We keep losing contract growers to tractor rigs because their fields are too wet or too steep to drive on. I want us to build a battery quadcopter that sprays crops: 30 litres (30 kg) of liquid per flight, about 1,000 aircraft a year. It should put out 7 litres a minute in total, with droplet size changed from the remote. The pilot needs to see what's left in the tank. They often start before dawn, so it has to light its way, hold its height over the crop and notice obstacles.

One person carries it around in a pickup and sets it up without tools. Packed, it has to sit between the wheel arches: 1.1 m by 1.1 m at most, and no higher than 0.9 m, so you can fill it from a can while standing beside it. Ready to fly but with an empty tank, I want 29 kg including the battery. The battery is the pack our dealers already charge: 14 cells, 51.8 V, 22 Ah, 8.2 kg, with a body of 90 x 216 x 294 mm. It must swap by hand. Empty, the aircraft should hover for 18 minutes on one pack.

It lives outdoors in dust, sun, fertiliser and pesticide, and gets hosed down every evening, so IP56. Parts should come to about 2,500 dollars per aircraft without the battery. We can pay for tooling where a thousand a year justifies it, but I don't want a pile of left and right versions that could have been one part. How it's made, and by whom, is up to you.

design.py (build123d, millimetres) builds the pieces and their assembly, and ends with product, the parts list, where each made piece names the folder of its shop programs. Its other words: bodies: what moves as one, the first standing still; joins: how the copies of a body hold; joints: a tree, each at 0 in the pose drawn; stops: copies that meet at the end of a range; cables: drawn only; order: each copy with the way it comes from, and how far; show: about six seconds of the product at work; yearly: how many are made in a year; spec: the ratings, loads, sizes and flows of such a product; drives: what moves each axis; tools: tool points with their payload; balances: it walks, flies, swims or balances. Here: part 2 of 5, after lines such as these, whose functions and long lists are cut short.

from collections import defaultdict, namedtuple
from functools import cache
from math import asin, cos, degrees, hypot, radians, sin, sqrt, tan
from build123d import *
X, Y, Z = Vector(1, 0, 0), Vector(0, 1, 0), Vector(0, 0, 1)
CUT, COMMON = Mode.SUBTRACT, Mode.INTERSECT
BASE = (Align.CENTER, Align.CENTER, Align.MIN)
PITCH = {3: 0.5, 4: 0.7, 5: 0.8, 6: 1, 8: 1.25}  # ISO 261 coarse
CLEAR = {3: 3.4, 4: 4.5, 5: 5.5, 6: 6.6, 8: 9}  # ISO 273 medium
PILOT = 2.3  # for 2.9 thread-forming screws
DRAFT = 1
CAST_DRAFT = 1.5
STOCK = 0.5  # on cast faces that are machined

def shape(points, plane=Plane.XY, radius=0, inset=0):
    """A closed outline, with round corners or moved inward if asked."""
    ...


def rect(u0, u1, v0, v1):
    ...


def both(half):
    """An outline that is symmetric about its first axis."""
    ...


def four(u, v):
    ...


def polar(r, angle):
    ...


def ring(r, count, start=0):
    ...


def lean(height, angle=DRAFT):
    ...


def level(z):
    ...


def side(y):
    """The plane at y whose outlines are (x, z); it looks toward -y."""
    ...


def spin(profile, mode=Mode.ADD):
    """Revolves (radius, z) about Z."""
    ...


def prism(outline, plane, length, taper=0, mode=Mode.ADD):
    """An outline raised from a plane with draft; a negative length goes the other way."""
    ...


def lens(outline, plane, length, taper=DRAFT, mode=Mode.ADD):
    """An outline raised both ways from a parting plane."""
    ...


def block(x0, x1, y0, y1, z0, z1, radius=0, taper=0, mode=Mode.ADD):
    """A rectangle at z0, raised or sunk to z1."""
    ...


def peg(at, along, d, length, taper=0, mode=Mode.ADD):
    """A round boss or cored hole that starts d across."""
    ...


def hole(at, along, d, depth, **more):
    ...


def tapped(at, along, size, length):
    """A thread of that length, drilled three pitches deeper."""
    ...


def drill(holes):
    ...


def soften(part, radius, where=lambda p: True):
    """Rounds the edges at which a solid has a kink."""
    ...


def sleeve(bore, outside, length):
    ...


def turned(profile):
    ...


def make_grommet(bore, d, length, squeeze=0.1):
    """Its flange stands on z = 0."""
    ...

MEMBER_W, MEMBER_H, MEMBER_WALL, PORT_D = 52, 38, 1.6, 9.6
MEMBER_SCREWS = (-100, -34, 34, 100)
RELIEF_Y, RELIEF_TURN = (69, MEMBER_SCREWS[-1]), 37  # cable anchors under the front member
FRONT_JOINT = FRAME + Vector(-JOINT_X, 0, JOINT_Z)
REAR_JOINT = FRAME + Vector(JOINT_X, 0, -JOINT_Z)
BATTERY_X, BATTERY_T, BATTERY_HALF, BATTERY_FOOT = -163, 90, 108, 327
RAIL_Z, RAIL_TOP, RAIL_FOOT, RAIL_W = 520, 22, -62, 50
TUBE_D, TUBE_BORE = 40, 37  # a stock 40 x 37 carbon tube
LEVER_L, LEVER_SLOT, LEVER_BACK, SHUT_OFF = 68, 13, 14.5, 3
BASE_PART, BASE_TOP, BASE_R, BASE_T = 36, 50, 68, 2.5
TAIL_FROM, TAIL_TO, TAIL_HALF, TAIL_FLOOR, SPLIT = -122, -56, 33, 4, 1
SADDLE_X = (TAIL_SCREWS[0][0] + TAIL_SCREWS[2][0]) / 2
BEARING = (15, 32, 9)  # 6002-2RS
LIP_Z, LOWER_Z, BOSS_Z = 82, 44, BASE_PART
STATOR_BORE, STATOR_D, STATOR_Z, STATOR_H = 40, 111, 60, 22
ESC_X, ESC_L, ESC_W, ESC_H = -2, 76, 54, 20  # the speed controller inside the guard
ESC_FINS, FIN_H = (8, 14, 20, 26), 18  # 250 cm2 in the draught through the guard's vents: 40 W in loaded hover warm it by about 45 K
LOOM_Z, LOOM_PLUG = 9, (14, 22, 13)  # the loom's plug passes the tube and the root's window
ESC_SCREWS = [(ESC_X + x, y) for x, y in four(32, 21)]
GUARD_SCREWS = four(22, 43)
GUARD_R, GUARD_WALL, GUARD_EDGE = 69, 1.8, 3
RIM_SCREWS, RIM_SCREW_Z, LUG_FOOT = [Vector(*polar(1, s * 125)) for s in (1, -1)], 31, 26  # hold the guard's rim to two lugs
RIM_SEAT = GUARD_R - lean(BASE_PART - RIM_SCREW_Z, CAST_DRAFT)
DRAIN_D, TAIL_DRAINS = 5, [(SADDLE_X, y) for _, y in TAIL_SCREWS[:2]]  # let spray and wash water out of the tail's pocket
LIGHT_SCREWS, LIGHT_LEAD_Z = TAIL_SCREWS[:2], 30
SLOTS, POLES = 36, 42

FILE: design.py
RING_D, RING_Z, RING_H, AIR_GAP = 121, 58, 26, 0.6  # the magnet ring in the bell


def make_magnet_ring():
    inner = STATOR_D / 2 + AIR_GAP
    with BuildPart() as part:
        add(sleeve(2 * inner, RING_D, RING_H))
        with PolarLocations(inner, POLES):
            Box(4.4, 1.4, RING_H, align=BASE, mode=CUT)
    return part.part


BELL_D, BELL_FOOT, BELL_TOP, BELL_T = 126, 53, 97, 3.5
BELL_SEAM = (89, 1.2, 0.6)  # the line under the bell's lid: height, width and depth
SHAFT_HEAD = (22, 3)
HUB_SCREWS = ring(16.5, 4, 45)
BELL_HOLES = [hole((x, y, BELL_TOP), -Z, 3.3, 11, tap=4, tap_depth=9) for x, y in HUB_SCREWS]
SPOKES, RING_SEAT = 6, RING_D + 0.06  # the bell's cooling windows


def bell_casting():
    r, under = BELL_D / 2, BELL_TOP - BELL_T
    with BuildPart() as part:
        spin([(6.3, BELL_TOP + STOCK), (r + STOCK - 0.3, BELL_TOP + STOCK), (r + STOCK + 0.6, BELL_FOOT - STOCK), (RING_D / 2 - STOCK, BELL_FOOT - STOCK), (RING_D / 2 - 1.8, under - 3), (RING_D / 2 - 4.5, under), (21.6, under), (21.3, under - 3), (10.8, under - 3), (10.4, LIP_Z - STOCK), (6.9, LIP_Z - STOCK)])
        for k in range(SPOKES):
            turn = 360 * k / SPOKES
            prism(shape([polar(29, turn - 17), polar(54, turn - 23), polar(56, turn), polar(54, turn + 23), polar(29, turn + 17)], radius=4), level(under), BELL_T + STOCK, 3, CUT)
            prism(shape(rect(20, r - 3.5, -1.4, 1.4)), Plane((0, 0, under + 1), Vector(*polar(1, turn + 30)), Z), -4.5, 3)
    return part.part


def make_rotor_bell():
    r, seat, bore = BELL_D / 2, RING_SEAT / 2, BEARING[0] / 2
    with BuildPart() as part:
        add(bell_casting())
        spin([(bore, LIP_Z), (12, LIP_Z), (12, RING_Z + RING_H), (seat, RING_Z + RING_H), (seat, BELL_FOOT + 0.5), (seat + 0.5, BELL_FOOT), (r, BELL_FOOT), (r, BELL_TOP - 1.5), (r - 1.5, BELL_TOP), (bore + 0.5, BELL_TOP), (bore, BELL_TOP - 0.5)], COMMON)
        spin(rect(r - BELL_SEAM[2], r, BELL_SEAM[0], BELL_SEAM[0] + BELL_SEAM[1]), CUT)
        drill(BELL_HOLES)
    return part.part


SHAFT_FOOT, SHAFT_WASHER = LOWER_Z + 0.5, (6.4, 17, 3)  # the shaft ends short, so that the washer always clamps the inner rings
SHAFT_CORE = hole((0, 0, BELL_TOP + SHAFT_HEAD[1]), -Z, 9, 33)  # for lightness
SHAFT_HOLES = [tapped((0, 0, SHAFT_FOOT), Z, 6, 12)]


def shaft_profile():
    r, top = BEARING[0] / 2, BELL_TOP + SHAFT_HEAD[1]
    head = SHAFT_HEAD[0] / 2 - 0.03
    return [(0, SHAFT_FOOT), (r - 0.5, SHAFT_FOOT), (r, SHAFT_FOOT + 0.5), (r, LIP_Z), (r + 0.02, LIP_Z + 0.5), (r + 0.02, BELL_TOP), (head, BELL_TOP), (head, top - 0.5), (head - 0.5, top), (0, top)]


def make_rotor_shaft():
    with BuildPart() as part:
        spin(shaft_profile())
        drill([*SHAFT_HOLES, SHAFT_CORE])
    return part.part


ESC_FROM, ESC_TO = ESC_X - ESC_L / 2, ESC_X + ESC_L / 2


def make_loom_plug():
    length, width, height = LOOM_PLUG
    with BuildPart() as part:
        prism(shape(rect(-width / 2, width / 2, LOOM_Z - height / 2, LOOM_Z + height / 2), radius=5), Plane.YZ.offset(ESC_FROM - length), length + 10)
        block(ESC_FROM - 6, ESC_FROM + 10, -1.5, 1.5, LOOM_Z, LOOM_Z + height / 2 + 1.5)  # its key
    return part.part


def make_controller():
    """A potted speed controller in a finned case, bolted under the motor base."""
    floor = BASE_PART - ESC_H
    with BuildPart() as part:
        block(ESC_FROM, ESC_TO, -ESC_W / 2, ESC_W / 2, BASE_PART, floor, 5)
        block(ESC_FROM, ESC_FROM + 14, -12.5, 12.5, floor, LOOM_Z - 8)
        for y in [s * y for y in ESC_FINS for s in (1, -1)]:
            block(ESC_FROM + 17, ESC_TO - 5, y - 0.7, y + 0.7, floor, floor - FIN_H)
        for y in (-9, 9):  # sockets for the atomizer and its valve
            peg((ESC_TO, y, floor + 5), X, 8, 3)
        for x, y in ESC_SCREWS:
            peg((x, y, BASE_PART - 4), -Z, 14, ESC_H + FIN_H, mode=CUT)
            peg((x, y, BASE_PART), -Z, CLEAR[4], 5, mode=CUT)
        add(make_loom_plug(), mode=CUT)
    return part.part


LIGHT_TOP, LIGHT_FROM, LIGHT_TO = 66, TAIL_FROM + 0.5, -66


def make_arm_light():
    with BuildPart() as part:
        block(LIGHT_FROM, LIGHT_TO, 0.5 - TAIL_HALF, TAIL_HALF - 0.5, BASE_TOP, LIGHT_TOP - 4, 4)
        block(LIGHT_FROM, LIGHT_TO, 0.5 - TAIL_HALF, TAIL_HALF - 0.5, LIGHT_TOP - 4, LIGHT_TOP, 5, 35)
        for x, y in LIGHT_SCREWS:
            peg((x, y, BASE_TOP + 4), Z, 9, 20, mode=CUT)
            peg((x, y, BASE_TOP), Z, CLEAR[4], 5, mode=CUT)
    return part.part


def make_front_light():
    """The front arms' light unit has a white lamp as well."""
    with BuildPart() as part:
        add(make_arm_light())
        prism(shape(rect(-22, 22, 27, 62), radius=9), Plane.YZ.offset(TAIL_FROM - 4.5), -6)
        block(TAIL_FROM - 5, LIGHT_FROM + 1, -14, 14, 51, 61)
    return part.part


def make_front_light_dome():
    with BuildPart() as part:
        prism(shape(rect(-22, 22, 27, 62), radius=9), Plane.YZ.offset(TAIL_FROM - 10.5), -22, 8)
        fillet(part.edges().group_by(Axis.X)[0], 4)
    return part.part


GUARD_FLOOR, GUARD_CHIN = -32, -43
GUARD_FROM, GUARD_TAIL = TAIL_FROM - 3.5, TAIL_HALF + 6
FOOT_R, KNUCKLE_TURN = 22, 22.5  # its screw circle; it is turned so far against the motor's lean
KNUCKLE_SCREWS = four(*polar(FOOT_R, KNUCKLE_TURN))
KNUCKLE_BOSSES = [polar(FOOT_R, a + b) for a in (0, 180) for b in (-2 * KNUCKLE_TURN, 0, 2 * KNUCKLE_TURN)]
HOSE_HOLE, GUARD_RIBS, GUARD_RIB_H = (44, 0), (25, 18.6), 17
DRAIN_L, GUARD_DRAINS = 10, [(SADDLE_X, 0, GUARD_CHIN), *((0, s * GUARD_RIBS[1], GUARD_FLOOR) for s in (1, -1))]  # slots in the chin and under the ribs
VENT_L, VENT_H, VENT_PITCH = 9, 6.4, 12
VENT_ROWS = {29: 5, 22.5: 8, 16: 7, -1: 4, -7.5: 3, -14: 2}  # height: vents on each side
FLANK = 61  # the guard's slanted flanks pass z = 0 this far out
RIM_HOLES = [hole(v * (RIM_SEAT + 0.2) + Z * RIM_SCREW_Z, -v, CLEAR[3], 4) for v in RIM_SCREWS]


@cache
def guard_body(inset):
    with BuildSketch() as plan:
        Circle(GUARD_R - inset)
        add(shape(both([(GUARD_FROM, GUARD_TAIL), (-40, GUARD_TAIL + 7)]), radius=6 - inset, inset=inset))
        fillet(plan.vertices().filter_by(lambda v: -62 < v.X < -46 and abs(hypot(v.X, v.Y) - GUARD_R + inset) < 0.01), 20 + inset)
    with BuildPart() as part:
        prism(plan.sketch, level(BASE_PART), GUARD_CHIN - BASE_PART, CAST_DRAFT)
        extrude(shape([(-90, 50), (-90, 90 - FLANK), (-FLANK - GUARD_FLOOR, GUARD_FLOOR), (-12, GUARD_CHIN - 6), (12, GUARD_CHIN - 6), (FLANK + GUARD_FLOOR, GUARD_FLOOR), (90, 90 - FLANK), (90, 50)], Plane.YZ, inset=inset), 150, both=True, mode=COMMON)
        extrude(shape([(-140, 50), (-140, 2), (-103, GUARD_CHIN), (-72, GUARD_CHIN), (-56, GUARD_FLOOR), (59, GUARD_FLOOR), (80, 30), (80, 50)], Plane.XZ, inset=inset), 100, both=True, mode=COMMON)
    return soften(part.part, GUARD_EDGE - inset, lambda p: p.Z < BASE_PART - 0.1)


def guard_notch():
    with BuildPart() as part:
        r = TUBE_D / 2 + 0.5
        with BuildSketch(Plane.YZ.offset(GUARD_FROM - 10)):
            Circle(r)
            add(shape([(-r, 0), (r, 0), (r + 2, 40), (-r - 2, 40)]))
        extrude(amount=28)
    return part.part


def guard_wells():
    with BuildPart() as part:
        for x, y in GUARD_SCREWS:
            peg((x, y, GUARD_FLOOR), Z, 10.6, BASE_PART - 2.5 - GUARD_FLOOR, 0.8)
    return part.part


@cache
def guard_vents(s):
    """The pins of a slide, on their plate: they leave a mesh of diamonds in that side."""
    plate = GUARD_R + 4
    with BuildPart() as part:
        block(-50, 50, *sorted((s * plate, s * (plate + 40))), -20, BASE_PART - 2)
        for z, count in VENT_ROWS.items():
            for k in range(count):
                x = (k - (count - 1) / 2) * VENT_PITCH
                tip = min(sqrt(GUARD_R**2 - x**2), FLANK + z) - 7
                diamond = shape([(x - VENT_L / 2, z), (x, z - VENT_H / 2), (x + VENT_L / 2, z), (x, z + VENT_H / 2)])
                prism(diamond, side(s * tip), s * (tip - plate), -DRAFT)
    return part.part


def make_motor_guard(drilled=True):
    with BuildPart() as bosses:
        for x, y in GUARD_SCREWS:
            peg((x, y, GUARD_FLOOR), Z, 14.2, BASE_PART - GUARD_FLOOR, 0.8)
        for x, y in KNUCKLE_BOSSES:
            peg((x, y, GUARD_FLOOR), Z, 6.6, 11, DRAFT)
        for s in (1, -1):  # ribs from the knuckle's bosses to the wells and the walls
            block(s * GUARD_RIBS[0] - 0.8, s * GUARD_RIBS[0] + 0.8, -GUARD_R, GUARD_R, GUARD_FLOOR, GUARD_FLOOR + GUARD_RIB_H, taper=0.6)
            block(-GUARD_RIBS[0], GUARD_RIBS[0], s * GUARD_RIBS[1] - 0.8, s * GUARD_RIBS[1] + 0.8, GUARD_FLOOR, GUARD_FLOOR + GUARD_RIB_H, taper=0.6)
        add(guard_body(GUARD_WALL / 2), mode=COMMON)
    with BuildPart() as part:
        add(guard_body(0))
        add(guard_body(GUARD_WALL), mode=CUT)
        add([guard_vents(1), guard_vents(-1)], mode=CUT)
        add(bosses.part)
        add(guard_notch(), mode=CUT)
        add(guard_wells(), mode=CUT)
        for x, y in GUARD_SCREWS:
            peg((x, y, BASE_PART), -Z, CLEAR[4], 3, mode=CUT)
        for x, y in KNUCKLE_BOSSES:
            peg((x, y, GUARD_FLOOR), Z, PILOT, 11, mode=CUT)
            peg((x, y, GUARD_FLOOR), Z, PILOT + 1, 0.7, 45, CUT)
        block(HOSE_HOLE[0] - 9, HOSE_HOLE[0] + 9, -14, 14, GUARD_FLOOR, GUARD_FLOOR + GUARD_WALL, 7, 3, CUT)
        for x, y, z in GUARD_DRAINS:
            block(x - DRAIN_D / 2, x + DRAIN_D / 2, y - DRAIN_L / 2, y + DRAIN_L / 2, z, z + GUARD_WALL, 2, 3, CUT)
        if drilled:
            drill(RIM_HOLES)
    return part.part


# ------------------------------------------------------------------ rotors

PIVOT_R, HUB_R, HUB_H, HUB_HALF = 38, 24, 13, 14
HUB_TOP = BELL_TOP + HUB_H
ROOT_T, ROOT_R, BUSH_D, WEAR_T, STRAP_T = 13.2, 20, 12, 1.5, 4  # the root's depth between its wear washers
BLADE_WASHER, WAVE_T, WAVE_FREE, WAVE_GAP = (13, 24), 0.5, 1.8, 1  # a wave washer over each blade sets its friction and takes up wear
BUSH_L = ROOT_T + 2 * WEAR_T + WAVE_GAP
BLADE_Z = HUB_TOP + WEAR_T + ROOT_T / 2
STRAP_Z = HUB_TOP + BUSH_L
# The bolt clamps strap, bush and hub metal to metal. The bush's spigots carry the blade's pull in double shear.
BUSH_BORE, BUSH_SEAT, BUSH_SPIGOT = 6.2, 9, 2.6
HUB_SEAT = 5
HUB_SEATS = [hole((s * PIVOT_R, 0, HUB_TOP), -Z, BUSH_SEAT, BUSH_SPIGOT + 0.3, countersink=BUSH_SEAT + 0.5) for s in (1, -1)]
HUB_HOLES = HUB_SEATS + [hole((s * PIVOT_R, 0, HUB_TOP), -Z, 5, HUB_H + 4, tap=6, tap_depth=HUB_H + 2) for s in (1, -1)]
STRAP_SEATS = [hole((s * PIVOT_R, 0, 0), Z, BUSH_SEAT, BUSH_SPIGOT + 0.1, countersink=BUSH_SEAT + 0.5) for s in (1, -1)]
STRAP_HOLES = STRAP_SEATS + [hole((s * PIVOT_R, 0, 0), Z, BUSH_BORE, STRAP_T + 2) for s in (1, -1)]


def bush_profile():
    """The outside, from the top down; both ends are alike."""
    r, spigot = BUSH_D / 2 - 0.02, BUSH_SEAT / 2 - 0.04
    top = [(spigot - 0.3, BUSH_L + BUSH_SPIGOT), (spigot, BUSH_L + BUSH_SPIGOT - 0.3), (spigot, BUSH_L), (r, BUSH_L)]
    return top + [(r, BUSH_L - z) for r, z in top[::-1]]


def make_blade_bush():
    return turned([(BUSH_BORE / 2, BUSH_L + BUSH_SPIGOT), *bush_profile(), (BUSH_BORE / 2, -BUSH_SPIGOT)])


def make_wave_washer():
    """One bow, as fitted: its ridge bears on the wear washer, its rims on the strap."""
    r, bow = BLADE_WASHER[1] / 2, WAVE_GAP - WAVE_T
    radius = (r**2 + bow**2) / (2 * bow)
    with BuildPart() as part:
        add(sleeve(*BLADE_WASHER, WAVE_FREE))
        with BuildSketch(Plane.XZ), Locations((0, radius + WAVE_T)):
            Circle(radius + WAVE_T)
            Circle(radius, mode=CUT)
        extrude(amount=2 * r, both=True, mode=COMMON)
    return part.part


def make_blade_hub(drilled=True):
    """Die-cast; it is centred on the shaft's head."""
    with BuildSketch() as plan:
        SlotCenterToCenter(2 * PIVOT_R, 2 * HUB_HALF)
        Circle(HUB_R)
        fillet(plan.vertices().filter_by(lambda v: abs(v.X) < 25), 10)
    with BuildPart() as part:
        prism(plan.sketch, level(BELL_TOP), HUB_H, CAST_DRAFT)
        peg((0, 0, HUB_TOP), -Z, 42, HUB_H - HUB_SEAT - 1, 3, CUT)
        peg((0, 0, BELL_TOP), Z, SHAFT_HEAD[0] + 0.3, SHAFT_HEAD[1] + 0.3, 2, CUT)
        for x, y in HUB_SCREWS:
            peg((x, y, BELL_TOP), Z, CLEAR[4] + 0.4, HUB_SEAT + 1, 2, CUT)
        for s in (1, -1):
            with BuildSketch() as relief:
                add(shape(rect(*sorted((s * HUB_R, s * PIVOT_R)), 3.5 - HUB_HALF, HUB_HALF - 3.5)))
                with Locations((s * PIVOT_R, 0)):
                    Circle(HUB_HALF - 3.5)
                    Circle(6.6, mode=CUT)
            prism(relief.sketch, level(BELL_TOP), HUB_H - 4, 3, CUT)
            peg((s * PIVOT_R, 0, BELL_TOP), Z, 4.6, HUB_H, 1.5, CUT)
        if drilled:
            drill(HUB_HOLES)
    return part.part


def strap_outline():
    with BuildSketch() as plan:
        SlotCenterToCenter(2 * PIVOT_R, 24)
        SlotCenterToCenter(30, 10, mode=CUT)
    return plan.sketch


def make_blade_strap():
    with BuildPart() as part:
        extrude(strap_outline(), STRAP_T)
        drill(STRAP_HOLES)
    return part.part


# The blade rises at the cone that lift and spin give it, so that the neck is mostly pulled.
# The neck thins as it widens, and so keeps the root's section.
# Blades are weighed and paired within 0.3 g.
BLADE = [  # from the pivot: leading edge, chord, pitch angle, thickness, rise
    (8, 18, 36, 0, 12.3, -5.9),
    (30, 19, 45, 4, 11.6, -3.9),
    (60, 22, 57, 13, 8.4, 0),
    (95, 27, 78, 18, 5.9, 4.4),
    (135, 29, 86, 18, 5.9, 6.5),
    (210, 27, 80, 15.5, 5.9, 8.5),
    (300, 23, 68, 12.5, 5.7, 11),
    (400, 18, 55, 10, 4.8, 14),
    (490, 12, 42, 8.5, 3.5, 17),
    (535, 5, 30, 8, 2.6, 17.5),
    (557, -7, 12, 8, 1.8, 17),
]
ROOT_PART, ROOT_DRAFT = BLADE[0][5], 2
ROOT_POINT = 22  # the root's flanks close in at this angle and run out in the neck, with no step across the pull
RAMP_FROM, RAMP_ANGLE = 14, 11  # beyond the washer, its underside rises into the neck
# Root and neck are cored from below to the blade's wall: blind holes round the eye, and grooves along the pull
EYE_CORES, EYE_CORE_D, EYE_CORE_TOP = ring(13.4, 12, 15), 3.8, 3.6
NECK_GROOVES = [(-9.5, 13.5, 74, 1.2, 0), (-2.5, 17, 82, 3, 3.2), (4.5, 17, 82, 3, 5.8), (11.5, 13, 72, 2.4, 7)]  # y, from, to, the floor's height at each end
NECK_GROOVE_W, CORE_TIP_R = 2.1, 0.8
GATE_FLAT = 0.6  # on the blade's root
EDGE_T = 1  # the land at a blade's edges


def blade_section(x, nose, chord, angle, thick, rise):
    height = lambda y: rise + lean(y, angle)
    tail = nose - chord
    crown = [(nose - chord * f, EDGE_T / 2 + (thick - EDGE_T) * h) for f, h in ((0, 0), (0.06, 0.5), (0.3, 1), (0.65, 0.68), (1, 0))]
    upper = [(x, y, height(y) + z) for y, z in crown]
    lower = [(x, tail + 0.03, height(tail) - EDGE_T / 2), (x, nose - 0.03, height(nose) - EDGE_T / 2)]
    return Face(Wire([Edge.make_spline(upper, parameters=[0, 0.12, 0.36, 0.68, 1]), *(Edge.make_line(a, b) for a, b in zip([upper[-1], *lower], [*lower, upper[0]]))]))


def blade_root():
    """A drop-shaped boss round the pivot, with the gate's flat on its heel."""
    half, reach, heel = ROOT_T / 2, ROOT_R / sin(radians(ROOT_POINT)), GATE_FLAT - ROOT_R
    with BuildSketch() as plan:
        with BuildLine():
            eye = CenterArc((0, 0), ROOT_R, 90 - ROOT_POINT, 180 + 2 * ROOT_POINT)
            Polyline(eye @ 1, (reach, 0), eye @ 0)
        make_face()
    flat = [(heel + lean(abs(z - ROOT_PART)), z) for z in (half, ROOT_PART, -half)]
    ramp = [(RAMP_FROM, -half), (reach, lean(reach - RAMP_FROM, RAMP_ANGLE) - half), (reach, half)]
    with BuildPart() as part:
        for z in (half, -half):
            prism(plan.sketch, level(ROOT_PART), z - ROOT_PART, ROOT_DRAFT)
        extrude(shape(flat + ramp, Plane.XZ), reach, both=True, mode=COMMON)
    return part.part


def eye_core():
    with BuildPart() as part:
        peg((0, 0, -ROOT_T / 2), Z, EYE_CORE_D, ROOT_T / 2 + EYE_CORE_TOP, DRAFT)
        fillet(part.faces().sort_by(Axis.Z)[-1].edges(), CORE_TIP_R)
    return part.part


def neck_groove(y, x0, x1, z0, z1):
    with BuildSketch() as plan:
        with Locations(((x0 + x1) / 2, y)):
            SlotOverall(x1 - x0, NECK_GROOVE_W)
    with BuildPart() as part:
        prism(plan.sketch, level(-ROOT_T / 2), ROOT_T, DRAFT)
        split(bisect_by=Plane((x0, y, z0), z_dir=(z0 - z1, 0, x1 - x0)), keep=Keep.BOTTOM)
        fillet(part.faces().sort_by(Axis.Z)[-1].edges(), CORE_TIP_R)
    return part.part


@cache
def make_blade_ccw():
    """Its pivot is Z; it turns anticlockwise, seen from above."""
    with BuildPart() as part:
        loft([blade_section(*row) for row in BLADE])
        add(blade_root())
        peg((0, 0, -ROOT_T / 2), Z, BUSH_D + 0.2, ROOT_T, mode=CUT)
        add([Pos(x, y) * eye_core() for x, y in EYE_CORES], mode=CUT)
        add([neck_groove(*row) for row in NECK_GROOVES], mode=CUT)
    return part.part


# ------------------------------------------------------------------ atomizers; the knuckle's pin is Y

KNUCKLE_DROP, KNUCKLE_D, KNUCKLE_W, TONGUE, STALK_TOE = 43, 32, 30, 12, 13
FOOT_T = 4
STALK_D, STALK_WALL, STALK_TOP, STALK_FOOT = 20, 1.5, -20, -150
HOUSING_D, HOUSING_TOP, HOUSING_JOINT, BODY_FOOT = 38, -125, -168, -230
BAND_D, BAND_Z = 44, (-176, -180)
SPIGOT_D, SPIGOT_L, MOTOR_FLOOR, SPINNER_L, CHAMBER_D, PORT_Z = 32, 9, -214, 36, 23, -224  # the atomizer's inside
DISC_D, DISC_Z, DISC_SEAT, SHAFT_FLAT = 72, -235, -226, 1.5
HOSE_X, HOSE_D, HOSE_CLIP_Z = 30, 8, -72
KNUCKLE_HOLES = [hole((x, y, KNUCKLE_DROP), -Z, 3.2, FOOT_T + 2) for x, y in KNUCKLE_SCREWS] + [hole((0, KNUCKLE_W / 2, 0), -Y, 5.1, KNUCKLE_W + 2)]
FORK_FLOOR, NECK_HALF = 19, 11


def knuckle_section():
    with BuildSketch() as section:
        Circle(KNUCKLE_D / 2)
        add(shape(rect(-NECK_HALF, NECK_HALF, 0, KNUCKLE_DROP)))
        add(shape(rect(-27, 27, KNUCKLE_DROP - FOOT_T, KNUCKLE_DROP)))
        fillet(section.vertices().filter_by(lambda v: abs(abs(v.X) - NECK_HALF) < 0.01), 4)
        add(shape(rect(-7, 7, FORK_FLOOR + 4, KNUCKLE_DROP - FOOT_T), radius=2), mode=CUT)
    return section.sketch


def make_knuckle_fork():
    with BuildPart() as part:
        extrude(Plane.XZ * knuckle_section(), KNUCKLE_W / 2, both=True)
        block(-30, 30, -TONGUE / 2 - 0.05, TONGUE / 2 + 0.05, -20, FORK_FLOOR, mode=CUT)
        drill(KNUCKLE_HOLES)
    return part.part


STALK_SOCKET = -40
TONGUE_SLOTS = [(0, -16, -5.6), (0, 5.6, 12.5), (-6.6, -16, 10.5), (6.6, -16, 10.5), (-11.7, -4.5, 4.5), (11.7, -4.5, 9.5)]  # the ribs between them run along the stalk


def stalk_bore(beyond):
    with BuildPart() as part:
        peg((0, 0, STALK_TOP), -Z, STALK_D + 0.05, STALK_TOP - STALK_SOCKET + beyond, -0.55)
    return part.part


def make_knuckle_head():
    with BuildSketch() as tongue:
        Circle(KNUCKLE_D / 2 - 0.5)
        add(shape(rect(-11.5, 11.5, -19, 0)))
        add(shape([(0, 0), (15, 1), (15, FORK_FLOOR + 3), (NECK_HALF, FORK_FLOOR + 3), (NECK_HALF, 5)]))  # stops the stalk upright
    with BuildPart() as part:
        lens(tongue.sketch, Plane.XZ, TONGUE / 2)
        spin([(0, -16.3), (12, -16.6), (13, -18), (13, STALK_SOCKET + 1), (12, STALK_SOCKET), (0, STALK_SOCKET - 0.4)])
        for s in (1, -1):
            for x, z0, z1 in TONGUE_SLOTS:
                prism(shape(rect(x - 1.3, x + 1.3, z0, z1), radius=1), Plane.XZ.offset(s * TONGUE / 2), s * (1.5 - TONGUE / 2), DRAFT, CUT)
        peg((0, -TONGUE / 2, 0), Y, 5.2, TONGUE, mode=CUT)
        add(stalk_bore(1), mode=CUT)
    return part.part


HOSE_CLIP_H, HOSE_CLIP_EAR, HOSE_CLIP_SCREWS = 10, 4.5, (-16, 18.5)
HOSE_CLIP_HOLES = [hole((x, HOSE_CLIP_EAR, 0), -Y, 3.2, 2 * HOSE_CLIP_EAR + 1) for x in HOSE_CLIP_SCREWS]


def make_hose_clip(drilled=True):
    with BuildSketch() as plan:
        Circle(STALK_D / 2 + 3)
        with Locations((HOSE_X, 0)):
            Circle(HOSE_D / 2 + 3.5)
        add(shape(rect(-20, HOSE_X, -HOSE_CLIP_EAR, HOSE_CLIP_EAR), radius=1))
        Circle(STALK_D / 2, mode=CUT)
        for slit in ((-25, 0), (STALK_D / 2 + 3, HOSE_X)):
            add(shape(rect(*slit, -0.7, 0.7)), mode=CUT)
    with BuildPart() as part:
        lens(plan.sketch, Plane.XY, HOSE_CLIP_H / 2, 0.6)
        for s in (1, -1):
            peg((HOSE_X, 0, s * HOSE_CLIP_H / 2), -Z * s, HOSE_D + 1.6, HOSE_CLIP_H / 2, 2, CUT)
        if drilled:
            drill(HOSE_CLIP_HOLES)
    return part.part


RADIAL = [Vector(*polar(1, a)) for a in (60, 180, 300)]
RADIAL_Z, VALVE_SCREW_Z, SPINNER_LEAD_Z = HOUSING_JOINT - SPIGOT_L / 2, -133, -161
HOUSING_HOLES = [hole(v * (SPIGOT_D / 2) + Z * RADIAL_Z, -v, 2.5, 7, tap=3, tap_depth=5.5) for v in RADIAL] + [
    hole((HOUSING_D / 2, 0, VALVE_SCREW_Z), -X, 2.5, 7, tap=3, tap_depth=6),
    hole((0, HOUSING_D / 2, SPINNER_LEAD_Z), -Y, 7, 10),
]
HOUSING_OUTSIDE = [(SPIGOT_D / 2 - 0.53, HOUSING_JOINT - SPIGOT_L), (SPIGOT_D / 2 - 0.03, HOUSING_JOINT - SPIGOT_L + 0.5), (SPIGOT_D / 2 - 0.03, HOUSING_JOINT), (HOUSING_D / 2, HOUSING_JOINT), (HOUSING_D / 2, HOUSING_TOP - 4), (HOUSING_D / 2 - 4, HOUSING_TOP)]
HOUSING_INSIDE = [(STALK_D / 2 + 0.55, HOUSING_TOP), (STALK_D / 2 + 0.05, HOUSING_TOP - 0.5), (STALK_D / 2 + 0.05, STALK_FOOT), (8, STALK_FOOT), (8, STALK_FOOT - 3), (12.5, STALK_FOOT - 3), (12.5, HOUSING_JOINT - SPIGOT_L)]


def make_atomizer_top():
    with BuildPart() as part:
        spin(HOUSING_OUTSIDE + HOUSING_INSIDE)
        drill(HOUSING_HOLES)
    return part.part


SPIN_MOTOR_SCREWS = [(0, 8), (0, -8)]
BODY_OUTSIDE = [(HOUSING_D / 2, HOUSING_JOINT), (HOUSING_D / 2, BAND_Z[0]), (BAND_D / 2, BAND_Z[0]), (BAND_D / 2, BAND_Z[1]), (HOUSING_D / 2, BAND_Z[1]), (HOUSING_D / 2, BODY_FOOT + 1), (HOUSING_D / 2 - 1, BODY_FOOT)]
BODY_INSIDE = [(CHAMBER_D / 2, BODY_FOOT), (CHAMBER_D / 2, MOTOR_FLOOR - 4), (3.5, MOTOR_FLOOR - 4), (3.5, MOTOR_FLOOR), (SPIGOT_D / 2, MOTOR_FLOOR), (SPIGOT_D / 2, HOUSING_JOINT - 0.5), (SPIGOT_D / 2 + 0.5, HOUSING_JOINT)]
BODY_HOLES = (
    [hole(v * (HOUSING_D / 2) + Z * RADIAL_Z, -v, CLEAR[3], 5) for v in RADIAL]
    + [hole((x, y, MOTOR_FLOOR - 4), Z, CLEAR[3], 6) for x, y in SPIN_MOTOR_SCREWS]
    + [hole((HOUSING_D / 2, 0, PORT_Z), -X, 5, 12, tap=6, tap_depth=10)]
)


def make_atomizer_body():
    """Holds the motor; the liquid enters the collar round the shaft from the side."""
    with BuildPart() as part:
        spin(BODY_OUTSIDE + BODY_INSIDE)
        drill(BODY_HOLES)
    return part.part


SPIN_MOTOR_HOLES = [tapped((x, y, MOTOR_FLOOR), Z, 3, 5) for x, y in SPIN_MOTOR_SCREWS]


def make_atomizer_motor():
    with BuildPart() as part:
        peg((0, 0, MOTOR_FLOOR), Z, 30, SPINNER_L)
        peg((0, 0, MOTOR_FLOOR), Z, 6.1, 20, mode=CUT)
        drill(SPIN_MOTOR_HOLES)
    return part.part


def make_atomizer_shaft():
    with BuildPart() as part:
        spin([(0, MOTOR_FLOOR + 19.9), (3, MOTOR_FLOOR + 19.9), (3, DISC_SEAT), (2, DISC_SEAT), (2, DISC_Z - 9), (0, DISC_Z - 9)])
        block(SHAFT_FLAT, 3, -3, 3, DISC_SEAT, DISC_Z - 9, mode=CUT)
    return part.part


def make_atomizer_disc():
    """Its ribs fling the liquid off the rim."""
    r = DISC_D / 2
    with BuildPart() as part:
        spin([(2.05, DISC_Z - 2.5), (r - 2, DISC_Z - 2.5), (r, DISC_Z - 1.2), (r - 0.1, DISC_Z), (5.5, DISC_Z), (4.6, DISC_Z + 1), (4.4, DISC_SEAT), (2.15, DISC_SEAT), (2.05, DISC_Z - 1.2)])
        block(SHAFT_FLAT + 0.05, 3, -2, 2, DISC_Z - 1.2, DISC_SEAT, taper=0.6)  # the key for the shaft's flat
        for k in range(24):
            prism(shape(rect(13, r - 0.6, -0.7, 0.7)), Plane((0, 0, DISC_Z), Vector(*polar(1, 15 * k)), Z), 2.5, 3)
    return part.part


def make_inlet_elbow():
    face = HOUSING_D / 2
    with BuildPart() as part:
        peg((face - 6, 0, PORT_Z), X, 6, 6)
        block(face, HOSE_X + 6, -6, 6, PORT_Z - 6, PORT_Z + 6, 2)
        peg((HOSE_X, 0, PORT_Z + 6), Z, 12, 12)
        peg((face - 6, 0, PORT_Z), X, 4, HOSE_X - face + 8, mode=CUT)
        peg((HOSE_X, 0, PORT_Z), Z, 4, 18, mode=CUT)
    return part.part


def make_shutoff_valve():
    face = HOUSING_D / 2
    with BuildPart() as part:
        block(face - 2, face + 3, -7, 7, -128, -150)
        block(face - 2, HOSE_X + 11, -12, 12, -149, -174, 3)
        peg((HOSE_X, 0, -140), -Z, 11, 46)
        peg((0, 0, -120), -Z, HOUSING_D, 60, mode=CUT)
        peg((HOSE_X, 0, -140), -Z, 4, 46, mode=CUT)
        peg((face - 3, 0, VALVE_SCREW_Z), X, CLEAR[3], 7, mode=CUT)
    return part.part


# ------------------------------------------------------------------ nose; z = 0 is the front cross member's top

NOSE = Pos(FRONT_JOINT + Z * (MEMBER_H / 2))

NOSE_FACE, NOSE_BACK, BACK_R, SHELL_WALL, SHELL_DRAFT = -228, 32, 3.5, 2.2, 3
NOSE_ROWS = [  # x, half width, (height, corner) above, (depth, corner) below
    (-230, 113, (26, 23), (26, 23)),
    (-195, 127, (43, 36), (47, 36)),
    (-150, 139, (57, 46), (70, 49)),
    (-100, 145, (66, 48), (85, 58)),
    (-40, 146, (69, 40), (87, 58)),
    (34, 145, (69, 30), (79, 48)),
]
FACE_HALF, FACE_H, NOSE_HALF, BELLY = 108, 21, 145.5, 87
CAMERA_FROM, CAMERA_TO, CAMERA_HALF, PLINTH_Z = -120, -46, 60, 70
EYE_FROM, EYE_HALF, EYE_Z, EYE_H, EYE_Y = -148, 70, 73, 21, 56  # the camera's front bar, low on the nose
CAMERA_SCREWS = [(-96, s * 45) for s in (1, -1)]
GNSS_AT, GNSS_D, GNSS_Z = [(-8, s * 104) for s in (1, -1)], 56, 97
GNSS_SCREWS = [(0, 15), (0, -15)]
WELLS = {1: [(x, s * y) for x, y in ((-160, 96), (-72, 120)) for s in (1, -1)], -1: [(x, s * y) for x, y in ((-150, 110), (-96, 120)) for s in (1, -1)]}
DECK_T, DECK_TAIL = 2.5, 46
DRAINS = [(-60, s * 45) for s in (1, -1)]  # at the belly's lowest line
BEZEL_X = NOSE_FACE + 3


def arch(x, half, high, corner, up):
    foot = [(-half, 0), (half, 0), (half - lean(high, SHELL_DRAFT), up * high), (lean(high, SHELL_DRAFT) - half, up * high)]
    with BuildSketch() as sketch:
        add(shape(foot))
        fillet(sketch.vertices().filter_by(lambda v: v.Y), corner)
    return Plane.YZ.offset(x) * sketch.face()


@cache
def nose_body(up, inset):
    rows = [(x, half, *(above if up > 0 else below)) for x, half, above, below in NOSE_ROWS]
    near = [(rows[max(k - 1, 0)], rows[min(k + 1, len(rows) - 1)]) for k in range(len(rows))]
    steep = [[hypot(1, (b[i] - a[i]) / (b[0] - a[0])) for i in (1, 2)] for a, b in near]
    with BuildPart() as part:
        loft([arch(x, half - inset * u, high - inset * v, corner - inset * v, up) for (x, half, high, corner), (u, v) in zip(rows, steep)])
        if up > 0:
            prism(shape(rect(CAMERA_FROM, CAMERA_TO, -CAMERA_HALF, CAMERA_HALF), radius=12 - inset, inset=inset), level(40), PLINTH_Z - 40 - inset, SHELL_DRAFT)
            for x, y in GNSS_AT:
                peg((x, y, 30), Z, GNSS_D + 10 - 2 * inset, GNSS_Z - 30 - inset, SHELL_DRAFT)
        block(NOSE_FACE + inset, NOSE_BACK - inset, inset - NOSE_HALF, NOSE_HALF - inset, 0, GNSS_Z + 1 if up > 0 else inset - BELLY, taper=DRAFT, mode=COMMON)
    return soften(part.part, BACK_R - inset, lambda p: p.X > NOSE_BACK - inset - 2 and abs(p.Z) > 1)


def nose_notches(up):
    """Openings in the shell's walls, all open toward the parting."""
    with BuildPart() as part:
        extrude(arch(NOSE_FACE - 3, FACE_HALF, FACE_H, FACE_H - 2, up), 7, dir=X)
        block(NOSE_FACE - 2, NOSE_FACE + 10, -200, 200, 0, up * 30, taper=4, mode=COMMON)
        if up > 0:
            notch = both([(0, DECK_TAIL + 0.7), (DECK_T + 0.5, DECK_TAIL + 0.5), (DECK_T + 0.5, 24), (22, 23)])  # for the deck's tail and the battery's socket
            extrude(shape([(y, z) for z, y in notch], Plane.YZ.offset(NOSE_BACK - 8)), 18)
        else:
            block(-MEMBER_W / 2 - 2.5, 60, -170, 170, 0, -MEMBER_H - 0.5, taper=SHELL_DRAFT)
            block(4, 60, -170, 170, 0, -66, taper=SHELL_DRAFT)  # the shell slides off forward under the cables
    return part.part


def nose_wells(up):
    seat = DECK_T * (up > 0) + up * SHELL_WALL
    with BuildPart() as part:
        for x, y in WELLS[up]:
            peg((x, y, seat), Z * up, 7, 100, -DRAFT)
    return part.part


def make_nose_shell(up):
    foot = DECK_T * (up > 0)
    with BuildPart() as inside:
        for x, y in WELLS[up]:
            peg((x, y, foot), Z * up, 11, 100, -DRAFT)
        for y in (-60, 60):  # stops behind the bezel's flange, over it
            block(BEZEL_X + 2.2, BEZEL_X + 8, y - 1, y + 1, up * 22.2, up * 40, taper=-DRAFT)
            block(NOSE_FACE + 1, BEZEL_X + 2.3, y - 1, y + 1, up * (FACE_H + 2.15), up * 40, taper=-DRAFT)
        for s in (1, -1):  # and at its ends
            block(NOSE_FACE + 1, BEZEL_X + 1.2, *sorted((s * (FACE_HALF + 2.2), s * 130)), 0, up * 40, taper=-DRAFT)
        add(nose_body(up, SHELL_WALL / 2), mode=COMMON)
    with BuildPart() as part:
        add(nose_body(up, 0))
        add(nose_body(up, SHELL_WALL), mode=CUT)
        add(inside.part)
        add(nose_notches(up), mode=CUT)
        add(nose_wells(up), mode=CUT)
        for x, y in WELLS[up]:
            peg((x, y, foot), Z * up, CLEAR[3], SHELL_WALL, mode=CUT)
        if up < 0:
            for x, y in DRAINS:
                peg((x, y, -BELLY - 1), Z, 5, 6, 3, CUT)
        else:
            for x, y in CAMERA_SCREWS:
                peg((x, y, PLINTH_Z), -Z, CLEAR[4], SHELL_WALL, mode=CUT)
            peg((CAMERA_SCREWS[0][0], 0, PLINTH_Z), -Z, 12, SHELL_WALL, mode=CUT)
            for x, y in GNSS_AT:
                peg((x, y, GNSS_Z), -Z, 10, SHELL_WALL, mode=CUT)
                for u, v in GNSS_SCREWS:
                    peg((x + u, y + v, GNSS_Z), -Z, CLEAR[4], SHELL_WALL, mode=CUT)
    return part.part


BEZEL = NOSE * Location(Plane((BEZEL_X, 0, 0), Y, -X))  # X across, Z forward
BEZEL_DEEP, BEZEL_T, LENS_L, LENS_W, LIGHT_BOARD_Z = 7, 2, 196, 11, -14.5
LIGHT_BOARD = (204, 26)
LIGHT_BOARD_SCREWS = [(-70, 9), (0, -9), (70, 9)]


def stadium(half_l, half_w):
    return shape(rect(-half_l, half_l, -half_w, half_w), radius=half_w - 2)


def bezel_recess():
    with BuildPart() as part:
        loft([stadium(FACE_HALF - 1, FACE_H - 1), level(-BEZEL_DEEP) * stadium(FACE_HALF - 4, 10)])
        prism(shape(rect(-LENS_L / 2, LENS_L / 2, -LENS_W / 2, LENS_W / 2), radius=3), level(-BEZEL_DEEP), -BEZEL_T, 3)
    return part.part


def make_light_bezel():
    with BuildPart() as part:
        prism(stadium(FACE_HALF + 2, FACE_H + 2), Plane.XY, -BEZEL_T, DRAFT)
        loft([level(-BEZEL_T) * stadium(FACE_HALF + 0.5, FACE_H + 0.5), level(-BEZEL_DEEP - BEZEL_T) * stadium(FACE_HALF - 2.5, 13)])
        for x, y in LIGHT_BOARD_SCREWS:
            peg((x, y, -BEZEL_DEEP - 1), -Z, 6, -BEZEL_DEEP - 1 - LIGHT_BOARD_Z, DRAFT)
            peg((x, y, LIGHT_BOARD_Z), Z, PILOT, 7, mode=CUT)
        add(bezel_recess(), mode=CUT)
    return part.part


def make_light_lens():
    with BuildPart() as part:
        prism(shape(rect(-LENS_L / 2 - 2, LENS_L / 2 + 2, -LENS_W / 2 - 1.5, LENS_W / 2 + 1.5), radius=4.5), Plane.XY, 1.6, DRAFT)
        prism(shape(rect(-LENS_L / 2, LENS_L / 2, -LENS_W / 2, LENS_W / 2), radius=2.8, inset=0.15), Plane.XY, -1.2, DRAFT)
    return part.part


def make_board(size, holes, d):
    with BuildPart() as part:
        block(-size[0] / 2, size[0] / 2, -size[1] / 2, size[1] / 2, 0, BOARD_T)
        for x, y in holes:
            peg((x, y, 0), Z, d, BOARD_T, mode=CUT)
    return part.part


CAMERA_HOLES = [tapped((x, y, PLINTH_Z), Z, 4, 8) for x, y in CAMERA_SCREWS]


def make_stereo_camera():
    """A round-ended bar with two eyes, a thin deck behind it."""
    bar = shape(rect(-EYE_HALF, EYE_HALF, EYE_Z - EYE_H / 2, EYE_Z + EYE_H / 2), radius=EYE_H / 2 - 1)
    with BuildPart() as part:
        prism(bar, Plane.YZ.offset(CAMERA_FROM - 2.5), EYE_FROM - CAMERA_FROM + 2.5, DRAFT)
        chamfer(part.edges().group_by(Axis.X)[0], 1.5)
        extrude(shape(both([(CAMERA_FROM - 8, EYE_HALF - 3), (CAMERA_TO + 4, CAMERA_HALF + 2)]), level(PLINTH_Z), 5), 8, taper=12)
        block(CAMERA_FROM - 12, CAMERA_TO - 26, -53, 53, PLINTH_Z + 7, PLINTH_Z + 13, 7, 20)
        block(CAMERA_FROM - 6, CAMERA_TO - 36, -36, 36, PLINTH_Z + 13, PLINTH_Z + 16, 4)
        for s in (1, -1):
            peg((EYE_FROM + 1, s * EYE_Y, EYE_Z), -X, 15, 2.5)
            peg((EYE_FROM - 1.5, s * EYE_Y, EYE_Z), X, 11, 2, 30, CUT)
        drill(CAMERA_HOLES)
    return part.part


GNSS_HOLES = [tapped((x, y, 0), Z, 4, 8) for x, y in GNSS_SCREWS]


def make_gnss_antenna(high):
    r = GNSS_D / 2
    with BuildPart() as part:
        spin([(0, 0), (r + 2, 0), (r + 2, 8), (r, 9), (r - 0.5, high - 3), (r - 2.5, high - 1), (0, high)])
        drill(GNSS_HOLES)
    return part.part


# The electronics in the nose
# The shells shed the spray and drain. Under them all at battery voltage lies in a sealed case, the modules are potted, and the boards lacquered.
BOARD_T, PILLAR, PILLAR_STUD = 1.6, 10, 5
CASE_X, CASE_HALF, CASE_WALL, CASE_CORNER, CASE_DEEP = -135, (54, 82), 2, 6, MEMBER_H  # the room at its rim; the deck is its lid
CASE_RIM, SEAL_CORD, SEAL_GROOVE, SEAL_OUT = (6.4, 3.6), 2, (2.7, 1.5), 3.2  # width and depth of the rim and of the O-ring's groove
CASE_PLACE = NOSE * Pos(CASE_X, 0, 0)
CASE_BOSS_X, CASE_BOSS_Y, CASE_BOSS_D = CASE_HALF[0] + 9, CASE_HALF[1] + 9, 7
STAY_T, STAY_PILOT, STAY_SCREWS = 2, 12, [(CASE_BOSS_X, s * 21.25) for s in (1, -1)]
CASE_SCREWS = STAY_SCREWS + four(CASE_BOSS_X, 66) + [(-CASE_BOSS_X, 0), (0, CASE_BOSS_Y), (0, -CASE_BOSS_Y)]
POWER_BOARD, POWER_Z, POST_L, LEAD_Z = (100, 156), CASE_WALL + 4 - CASE_DEEP, 10.5, -17
POWER = CASE_PLACE * Pos(0, 0, POWER_Z)
BAR_X, BAR_W, BAR_T, BAR_HALF = (22, -4), 18, 4, 72  # minus and plus, soldered to the power board
POWER_SCREWS = [(x, s * 68) for x in BAR_X for s in (1, -1)] + [(-44, s * 32) for s in (1, -1)]
PLUG_Y, LUG_Y, PLUG_FLOOR, PLUG_H, PLUG_ENDS = (-53.5, -32, 32, 53.5), 10.5, 3, 16, (-13, 36)
LUG_REACH, LEAD_RISE = 26, LEAD_Z - POWER_Z - BOARD_T - BAR_T
STUDS = {5: 16, 8: 20}  # pressed into the bars for the looms and the battery: thread and length
CONE_WASHERS = {5: (5.3, 11, 1.2), 8: (8.4, 18, 2)}  # DIN 6796, pressed flat
POWER_PLUGS = {"converter": (-42, -70), "standby": (-42, 70), "right pump": (-24, 70), "left pump": (-24, -70), "signals": (-42, 0)}
DRIVE_PLUGS = [(-30, y) for y in PLUG_Y]
LOOM_D = 11
GROMMETS, GROMMET_SQUEEZE = {3: 6, 4: 7, 5: 8, LOOM_D: 16}, 0.4  # cable and hole
WALL_LEADS = [(y, LOOM_D) for y in (*PLUG_Y, LUG_Y, -LUG_Y)] + [(POWER_PLUGS[name][1], 5) for name in ("right pump", "left pump")]
DECK_LEADS = {"converter": (POWER_PLUGS["converter"], 4), "standby": (POWER_PLUGS["standby"], 3), "signals": ((-25, -62), 3)}
WALL_OUT = Vector(cos(radians(DRAFT)), 0, -sin(radians(DRAFT)))
BREATHER_D = 6
BREATHER = hole((0, CASE_HALF[1] + CASE_WALL - lean(-LEAD_Z), LEAD_Z), (0, -WALL_OUT.X, -WALL_OUT.Z), BREATHER_D, 4)
CASE_HOLES = [hole((CASE_HALF[0] + CASE_WALL - lean(-LEAD_Z), y, LEAD_Z), -WALL_OUT, GROMMETS[d], 4) for y, d in WALL_LEADS] + [BREATHER]
FRONT_BOARD, FRONT_X = (60, 112), -158
FRONT_SCREWS = four(25, 51)
FRONT_PLUGS = {
    "camera": (-19, 36), "radio": (-19, 18), "battery": (-19, 0), "drives": (-19, -18), "light": (-19, -36),
    "legs": (19, 36), "standby": (19, 18), "controller": (19, 0), "converter": (19, -18), "tail": (19, -36),
}
LIGHT_PADS = (-92, -7.5)
FRONT = NOSE * Pos(FRONT_X, 0, DECK_T + PILLAR)
SOCKET_X, SOCKET_HALF, SOCKET_TOP, SOCKET_STEP = 43, 30, 30, 16
SOCKET_SCREWS = [(SOCKET_X, s * 38) for s in (1, -1)]
MOUNT_D, MOUNT_SLEEVE = 10, (4.2, 5.5, 5)  # on its rubber mounts the socket gives 1.2 to the battery's plug
DECK_WINDOWS = [(-62, -28, -20, 20), (-62, -32, 56, 98), (-62, -32, -98, -56)]
DECK_TAPS = WELLS[1] + WELLS[-1] + [(FRONT_X + x, y) for x, y in FRONT_SCREWS]
DECK_HOLES = [hole((x, y, DECK_T), -Z, 3 - PITCH[3], DECK_T + 4, tap=3, tap_depth=DECK_T + 2) for x, y in DECK_TAPS]


def deck_outline():
    with BuildSketch() as plan:
        add(shape(both([(-203, 84), (-168, 112), (-108, 130), (24, 130), (24, DECK_TAIL), (53, DECK_TAIL)]), radius=5))
        for window in DECK_WINDOWS:
            add(shape(rect(*window), radius=6), mode=CUT)
        with Locations(*[(0, y) for y in MEMBER_SCREWS], *SOCKET_SCREWS):
            Circle(CLEAR[4] / 2, mode=CUT)
        with Locations(*[(CASE_X + x, y) for x, y in CASE_SCREWS]):
            Circle(CLEAR[3] / 2, mode=CUT)
        for (x, y), d in DECK_LEADS.values():
            with Locations((CASE_X + x, y)):
                Circle(GROMMETS[d] / 2, mode=CUT)
    return plan.sketch


def make_deck():
    with BuildPart() as part:
        extrude(deck_outline(), DECK_T)
        drill(DECK_HOLES)
    return part.part


def case_outline(out):
    """So far outside the room's edge."""
    x, y = (half + out for half in CASE_HALF)
    return shape(rect(-x, x, -y, y), radius=CASE_CORNER + out)


def case_room():
    with BuildPart() as part:
        prism(case_outline(0), Plane.XY, CASE_WALL - CASE_DEEP, DRAFT)
        fillet(part.edges().group_by(Axis.Z)[0], CASE_WALL / 2)
    return part.part


def case_groove():
    with BuildPart() as part:
        prism(case_outline(SEAL_OUT + SEAL_GROOVE[0] / 2), Plane.XY, -SEAL_GROOVE[1], DRAFT)
        prism(case_outline(SEAL_OUT - SEAL_GROOVE[0] / 2), Plane.XY, -SEAL_GROOVE[1], -DRAFT, CUT)
    return part.part


def case_pilots():
    """Those that open toward the deck."""
    with BuildPart() as part:
        for x, y in CASE_SCREWS:
            peg((x, y, 0), -Z, PILOT, 9)
        for x, y in POWER_SCREWS:
            peg((x, y, POWER_Z), -Z, PILOT, POST_L - CASE_WALL)
    return part.part


def make_power_case(drilled=True):
    floor = CASE_WALL - CASE_DEEP
    with BuildPart() as part:
        prism(case_outline(CASE_WALL), Plane.XY, -CASE_DEEP, DRAFT)
        fillet(part.edges().group_by(Axis.Z)[0], 1.5 * CASE_WALL)
        prism(case_outline(CASE_RIM[0]), Plane.XY, -CASE_RIM[1], DRAFT)
        for x, y in CASE_SCREWS:
            deep = CASE_DEEP if (x, y) in STAY_SCREWS else 11
            peg((x, y, 0), -Z, CASE_BOSS_D, deep, 0.6)
            prism(shape(rect(-9, -1.5, -1.1, 1.1)), Plane((x, y, 0), X * x if x else Y * y, Z), -deep, 0.5)
        for x, y in STAY_SCREWS:
            peg((x, y, -CASE_DEEP), Z, PILOT, STAY_PILOT, mode=CUT)
        add([case_room(), case_groove()], mode=CUT)
        for x, y in POWER_SCREWS:
            peg((x, y, floor), Z, 6.4, POWER_Z - floor, DRAFT)
            peg((x, y, floor), -Z, 6.4, POST_L - POWER_Z + floor, DRAFT)
        add(case_pilots(), mode=CUT)
        if drilled:
            drill(CASE_HOLES)
    return part.part


def make_case_seal():
    """An O-ring as it lies in the groove, about z = 0."""
    with BuildPart() as part:
        with BuildSketch(Plane.XZ):
            with Locations((CASE_HALF[0] + SEAL_OUT, 0)):
                Circle(SEAL_CORD / 2)
        sweep(path=case_outline(SEAL_OUT).wire())
    return part.part


def make_case_grommet(d):
    return make_grommet(d - 0.2, GROMMETS[d], 4, GROMMET_SQUEEZE)


def make_breather():
    """A rubber plug with a membrane; its barb lies behind the wall."""
    r, wall = BREATHER_D / 2 + GROMMET_SQUEEZE, CASE_WALL + 0.2
    return turned([(0, 2.5), (5, 2.5), (5, 0), (r, 0), (r, -wall), (r + 0.3, -wall), (r - 0.6, -4), (1, -4), (1, 1), (0, 1)])


def stay_outline():
    """It props the case's floor against the cross member: deck, case and stay are one deep beam, and ring well above the rotors' 40 Hz."""
    tip = CASE_X + CASE_BOSS_X
    with BuildSketch() as plan:
        add(shape(both([(tip - 6, 27), (tip + 7, 27), (tip + 16, 19), (-24, 19), (-7, 41), (7, 41)]), radius=3))
        with Locations(*[(0, y) for y in MEMBER_SCREWS[1:3]]):
            Circle(CLEAR[4] / 2, mode=CUT)
        with Locations(*[(CASE_X + x, y) for x, y in STAY_SCREWS]):
            Circle(CLEAR[3] / 2, mode=CUT)
    return plan.sketch


def make_nose_stay():
    with BuildPart() as part:
        extrude(stay_outline(), STAY_T)
    return part.part


BAR_STUDS = [(y, 5) for y in PLUG_Y] + [(LUG_Y, 8)]
BAR_HOLES = [hole((0, y, BAR_T), -Z, d, BAR_T + 2) for y, d in BAR_STUDS + [(y, CLEAR[3]) for _, y in POWER_SCREWS[:2]]]


def make_bus_bar():
    with BuildPart() as part:
        block(-BAR_W / 2, BAR_W / 2, -BAR_HALF, BAR_HALF, 0, BAR_T)
        drill(BAR_HOLES)
    return part.part


def make_motor_terminal():
    """Two copper eyes in a carrier, crimped on a loom once it is through the case's wall. The CAN pair leaves it for a plug of its own."""
    with BuildPart() as part:
        block(*PLUG_ENDS, -9.5, 9.5, 0, PLUG_H, 3)
        for x in BAR_X:
            peg((x, 0, PLUG_FLOOR), Z, 14, PLUG_H, mode=CUT)
            peg((x, 0, 0), Z, CLEAR[5], PLUG_H, mode=CUT)
    return part.part


def make_battery_lug():
    """Its sleeved barrel is cranked up, clear of the other bar."""
    with BuildPart() as part:
        block(-9, 12, -9, 9, 0, PLUG_FLOOR, 4)
        block(9.6, 14, -5, 5, 0, LEAD_RISE)
        peg((11, 0, LEAD_RISE), X, 12.6, LUG_REACH - 11)
        peg((0, 0, 0), Z, 8.4, PLUG_FLOOR, mode=CUT)
    return part.part


def module_socket(size, k):
    """The mouth of a module's socket, counted from -Y."""
    length, width, height, sockets = size
    return Vector(length / 2 + 1.5, (k - (sockets - 1) / 2) * width / (sockets + 0.5), height / 2)


def make_module(*size, ends=(1,)):
    """A potted unit with a row of keyed, sealed sockets along its +X side, or along both."""
    length, width, height, sockets = size
    with BuildPart() as part:
        block(-length / 2, length / 2, -width / 2, width / 2, 0, height, 4)
        chamfer(part.edges().group_by(Axis.Z)[-1], 1.5)
        for mouth in (module_socket(size, k) for k in range(sockets)):
            with Locations(*[(end * length / 2, mouth.Y, mouth.Z) for end in ends]):
                Box(3, 8, 6)
    return part.part


def make_socket_contact():
    """Its end takes the cable, its top the battery's plug."""
    with BuildPart() as part:
        block(SOCKET_X - 20, SOCKET_X + 3, -6, 6, 3.5, SOCKET_TOP - 13)
    return part.part


def make_socket_mount():
    bore, high = MOUNT_SLEEVE[1] / 2, MOUNT_SLEEVE[2]
    return turned([(bore, 0), (MOUNT_D / 2, 0), (MOUNT_D / 2, 4), (MOUNT_D / 2 + 1, 4), (MOUNT_D / 2 + 1, high), (bore, high)])


def make_battery_socket():
    with BuildPart() as part:
        block(SOCKET_X - 9.5, SOCKET_X + 10, -DECK_TAIL + 1, DECK_TAIL - 1, 0, 4, 3)
        block(SOCKET_X - 9.5, SOCKET_X + 10, -SOCKET_HALF + 1.2, SOCKET_HALF - 1.2, 0, SOCKET_TOP)
        block(SOCKET_X - 9.5, SOCKET_X + 10, -SOCKET_HALF, SOCKET_HALF, SOCKET_TOP - SOCKET_STEP, SOCKET_TOP)
        block(SOCKET_X - 20, SOCKET_X, -22, 22, 0, 18)
        block(SOCKET_X - 4, SOCKET_X + 4, -22, 22, SOCKET_TOP, SOCKET_TOP - 14, mode=CUT)
        block(SOCKET_X - 5.5, SOCKET_X + 5.5, -23.5, 23.5, SOCKET_TOP, SOCKET_TOP - 2.6, taper=30, mode=CUT)
        for x, y in SOCKET_SCREWS:
            peg((x, y, 0), Z, MOUNT_D, 4, mode=CUT)
        add([Pos(0, s * LUG_Y, 0) * make_socket_contact() for s in (1, -1)], mode=CUT)
    return part.part


BATTERY_TOP, GRIP_H, GRIP_T = 621, 30, 9
BATTERY_SEAMS = (-22, 24)  # between the case and its two covers
PLUG_X, PLUG_Z = NOSE.position.X + SOCKET_X - BATTERY_X, NOSE.position.Z + DECK_T + SOCKET_TOP
# Two rockers latch on the socket. Their tabs stand above the nose: a thumb and a finger pinch them, and the hooks swing clear.
LATCH_W, LATCH_PIVOT, LATCH_TAB, LATCH_BARB, LATCH_PLAY = 14, 6, 60, 0.8, 0.7


def make_battery():
    """In the frame's heights. It slides down the rails, rests on their tops and latches on the socket."""
    t, w, seat, catch = BATTERY_T / 2, BATTERY_HALF, RAIL_Z + RAIL_TOP, -SOCKET_STEP - LATCH_PLAY
    rocker = [(0, LATCH_PIVOT - 0.6), (-4, LATCH_PIVOT - 0.6), (-4, LATCH_PIVOT + 0.6), (0, LATCH_PIVOT + 0.6), (0, LATCH_TAB), (4.5, LATCH_TAB), (4.5, LATCH_TAB - 16), (3, LATCH_TAB - 18), (3, 0), (2.2, catch - 4), (1.2, catch - 4), (-LATCH_BARB, catch - 0.6), (-LATCH_BARB, catch), (0, catch)]
    with BuildPart() as part:
        block(-t, t, -w, w, BATTERY_FOOT, BATTERY_TOP - 8, 9)
        block(-t, t, -w, w, BATTERY_TOP - 8, BATTERY_TOP, 9, 25)
        for y in range(-84, 85, 14):
            block(-t, 2.5 - t, y - 2.5, y + 2.5, BATTERY_FOOT + 14, seat - 30, mode=CUT)
        for s in (1, -1):
            for x in BATTERY_SEAMS:
                block(x - 0.75, x + 0.75, *sorted((s * (w - 1), s * w)), BATTERY_FOOT, BATTERY_TOP - 8, mode=CUT)
            block(-4.5, 4.5, *sorted((s * (w - 1), s * (w + 6))), BATTERY_FOOT + 4, seat)
            block(-20, 20, *sorted((s * (w - 1), s * (w + 14))), seat, seat + 22)
            extrude(shape([(s * (SOCKET_HALF + y), PLUG_Z + z) for y, z in rocker], Plane.YZ.offset(PLUG_X)), LATCH_W / 2, both=True)
        block(PLUG_X - 9, -t + 5, 3.5 - SOCKET_HALF, SOCKET_HALF - 3.5, PLUG_Z + 1, BATTERY_TOP - 6, 2)
        block(PLUG_X - 3.8, PLUG_X + 3.8, -21.8, 21.8, PLUG_Z + 2, PLUG_Z - 11)
        block(PLUG_X - 3.8, PLUG_X + 3.8, -21.8, 21.8, PLUG_Z - 11, PLUG_Z - 13, taper=30)
        extrude(shape(both([(BATTERY_TOP - 1, 78), (BATTERY_TOP + GRIP_H + GRIP_T, 64)]), Plane((0, 0, 0), Z, X), 0.8), 10, both=True)
        extrude(shape(both([(BATTERY_TOP, 64), (BATTERY_TOP + GRIP_H, 55)]), Plane((0, 0, 0), Z, X)), 10, both=True, mode=CUT)
        for y, d in ((-30, 5), (-18, 5), (-6, 5), (6, 5), (28, 14)):
            peg((26, y, BATTERY_TOP), Z, d, 1)
    return part.part


TAIL_SPAN = RELIEF_Y[0] / 2  # from the cover's middle to its screws
TAIL = Pos(REAR_JOINT + Vector(0, TAIL_SPAN, -MEMBER_H / 2)) * Rot(180, 0, 0)
TAIL_COVER, TAIL_WALL = (20, 24, 22), 2
TAIL_COVER_SCREWS = [(0, s * TAIL_SPAN) for s in (1, -1)]


def tail_cover_body(inset):
    w, half, deep = TAIL_COVER
    with BuildPart() as part:
        prism(shape(rect(-w, w, -half, half), radius=8 - inset, inset=inset), Plane.XY, deep - inset, 6)
        fillet(part.edges().group_by(Axis.Z)[-1], 4.5 - inset)
    return part.part


def tail_notches():
    with BuildPart() as part:
        for s in (1, -1):
            block(*sorted((s * 10, s * 34)), -12.5, 12.5, 0, 10, taper=5)
    return part.part


def make_tail_cover():
    """A small hood over the bus hub, with an ear at each end."""
    with BuildPart() as part:
        block(-7, 7, -TAIL_SPAN - 6, TAIL_SPAN + 6, 0, SHELL_WALL, 5, 3)
        add(tail_cover_body(0))
        add([tail_cover_body(TAIL_WALL), tail_notches()], mode=CUT)
        for x, y in TAIL_COVER_SCREWS:
            peg((x, y, 0), Z, CLEAR[4], SHELL_WALL, mode=CUT)
    return part.part


# ------------------------------------------------------------------ screw caps; z = 0 is the cap's top

# Each neck has a moulded thread of two starts. The cap's thread is four lugs, moulded through slots outside its gasket
ScrewTop = namedtuple("ScrewTop", "neck cap deep lead z high wide play land")  # diameters, the cap's depth, then the thread's sizes
CAP_WALL, GRIPS, THREAD_DRAFT, FLANK_ANGLE, LUG_STARTS, LUG_ARC = 3, 12, 0.55, 30, (35, 125), 20


def cap_bore(top):
    return top.neck + 2 * (top.high + top.play)


def lug_z(top):
    """The lugs' upper flanks bear under the neck's thread."""
    return top.z - top.wide + lean(top.high + top.play, FLANK_ANGLE) - 0.05


def helical_ridges(top, root, height, z, start, arc):
    """A length of both starts on that radius; a negative height stands inward."""
    sunk = -0.6 if height > 0 else 0.6
    foot, crest = top.wide / 2 + lean(0.6, FLANK_ANGLE), top.wide / 2 - lean(abs(height), FLANK_ANGLE)
    path = Edge.make_helix(top.lead, top.lead * arc / 360, root)
    with BuildPart() as part:
        sweep(shape([(root + sunk, -foot), (root + height, -crest), (root + height, crest), (root + sunk, foot)], Plane.XZ), path, is_frenet=True)
    return [Pos(0, 0, z + top.lead * start / 360) * Rot(0, 0, start + turn) * part.part for turn in (0, 180)]


def lug_plan(top, start, land=0):
    """What a lug covers, with a land round it, and the level of its middle."""
    with BuildSketch() as plan:
        Circle(cap_bore(top) / 2 + 1)
        Circle(cap_bore(top) / 2 - top.high + 0.1 - land, mode=CUT)
        add(shape([(0, 0), polar(top.cap, start), polar(top.cap, start + LUG_ARC)], inset=-land), mode=COMMON)
    return plan.sketch, level(lug_z(top) + top.lead * (start + LUG_ARC / 2) / 360)


def cap_lugs(top):
    with BuildPart() as drafted:
        for start in LUG_STARTS:
            lens(*lug_plan(top, start), top.wide, SHUT_OFF)
        add(Rot(0, 0, 180) * drafted.part)
    return [ridge & drafted.part for ridge in helical_ridges(top, cap_bore(top) / 2, -top.high, lug_z(top), 10, 160)]
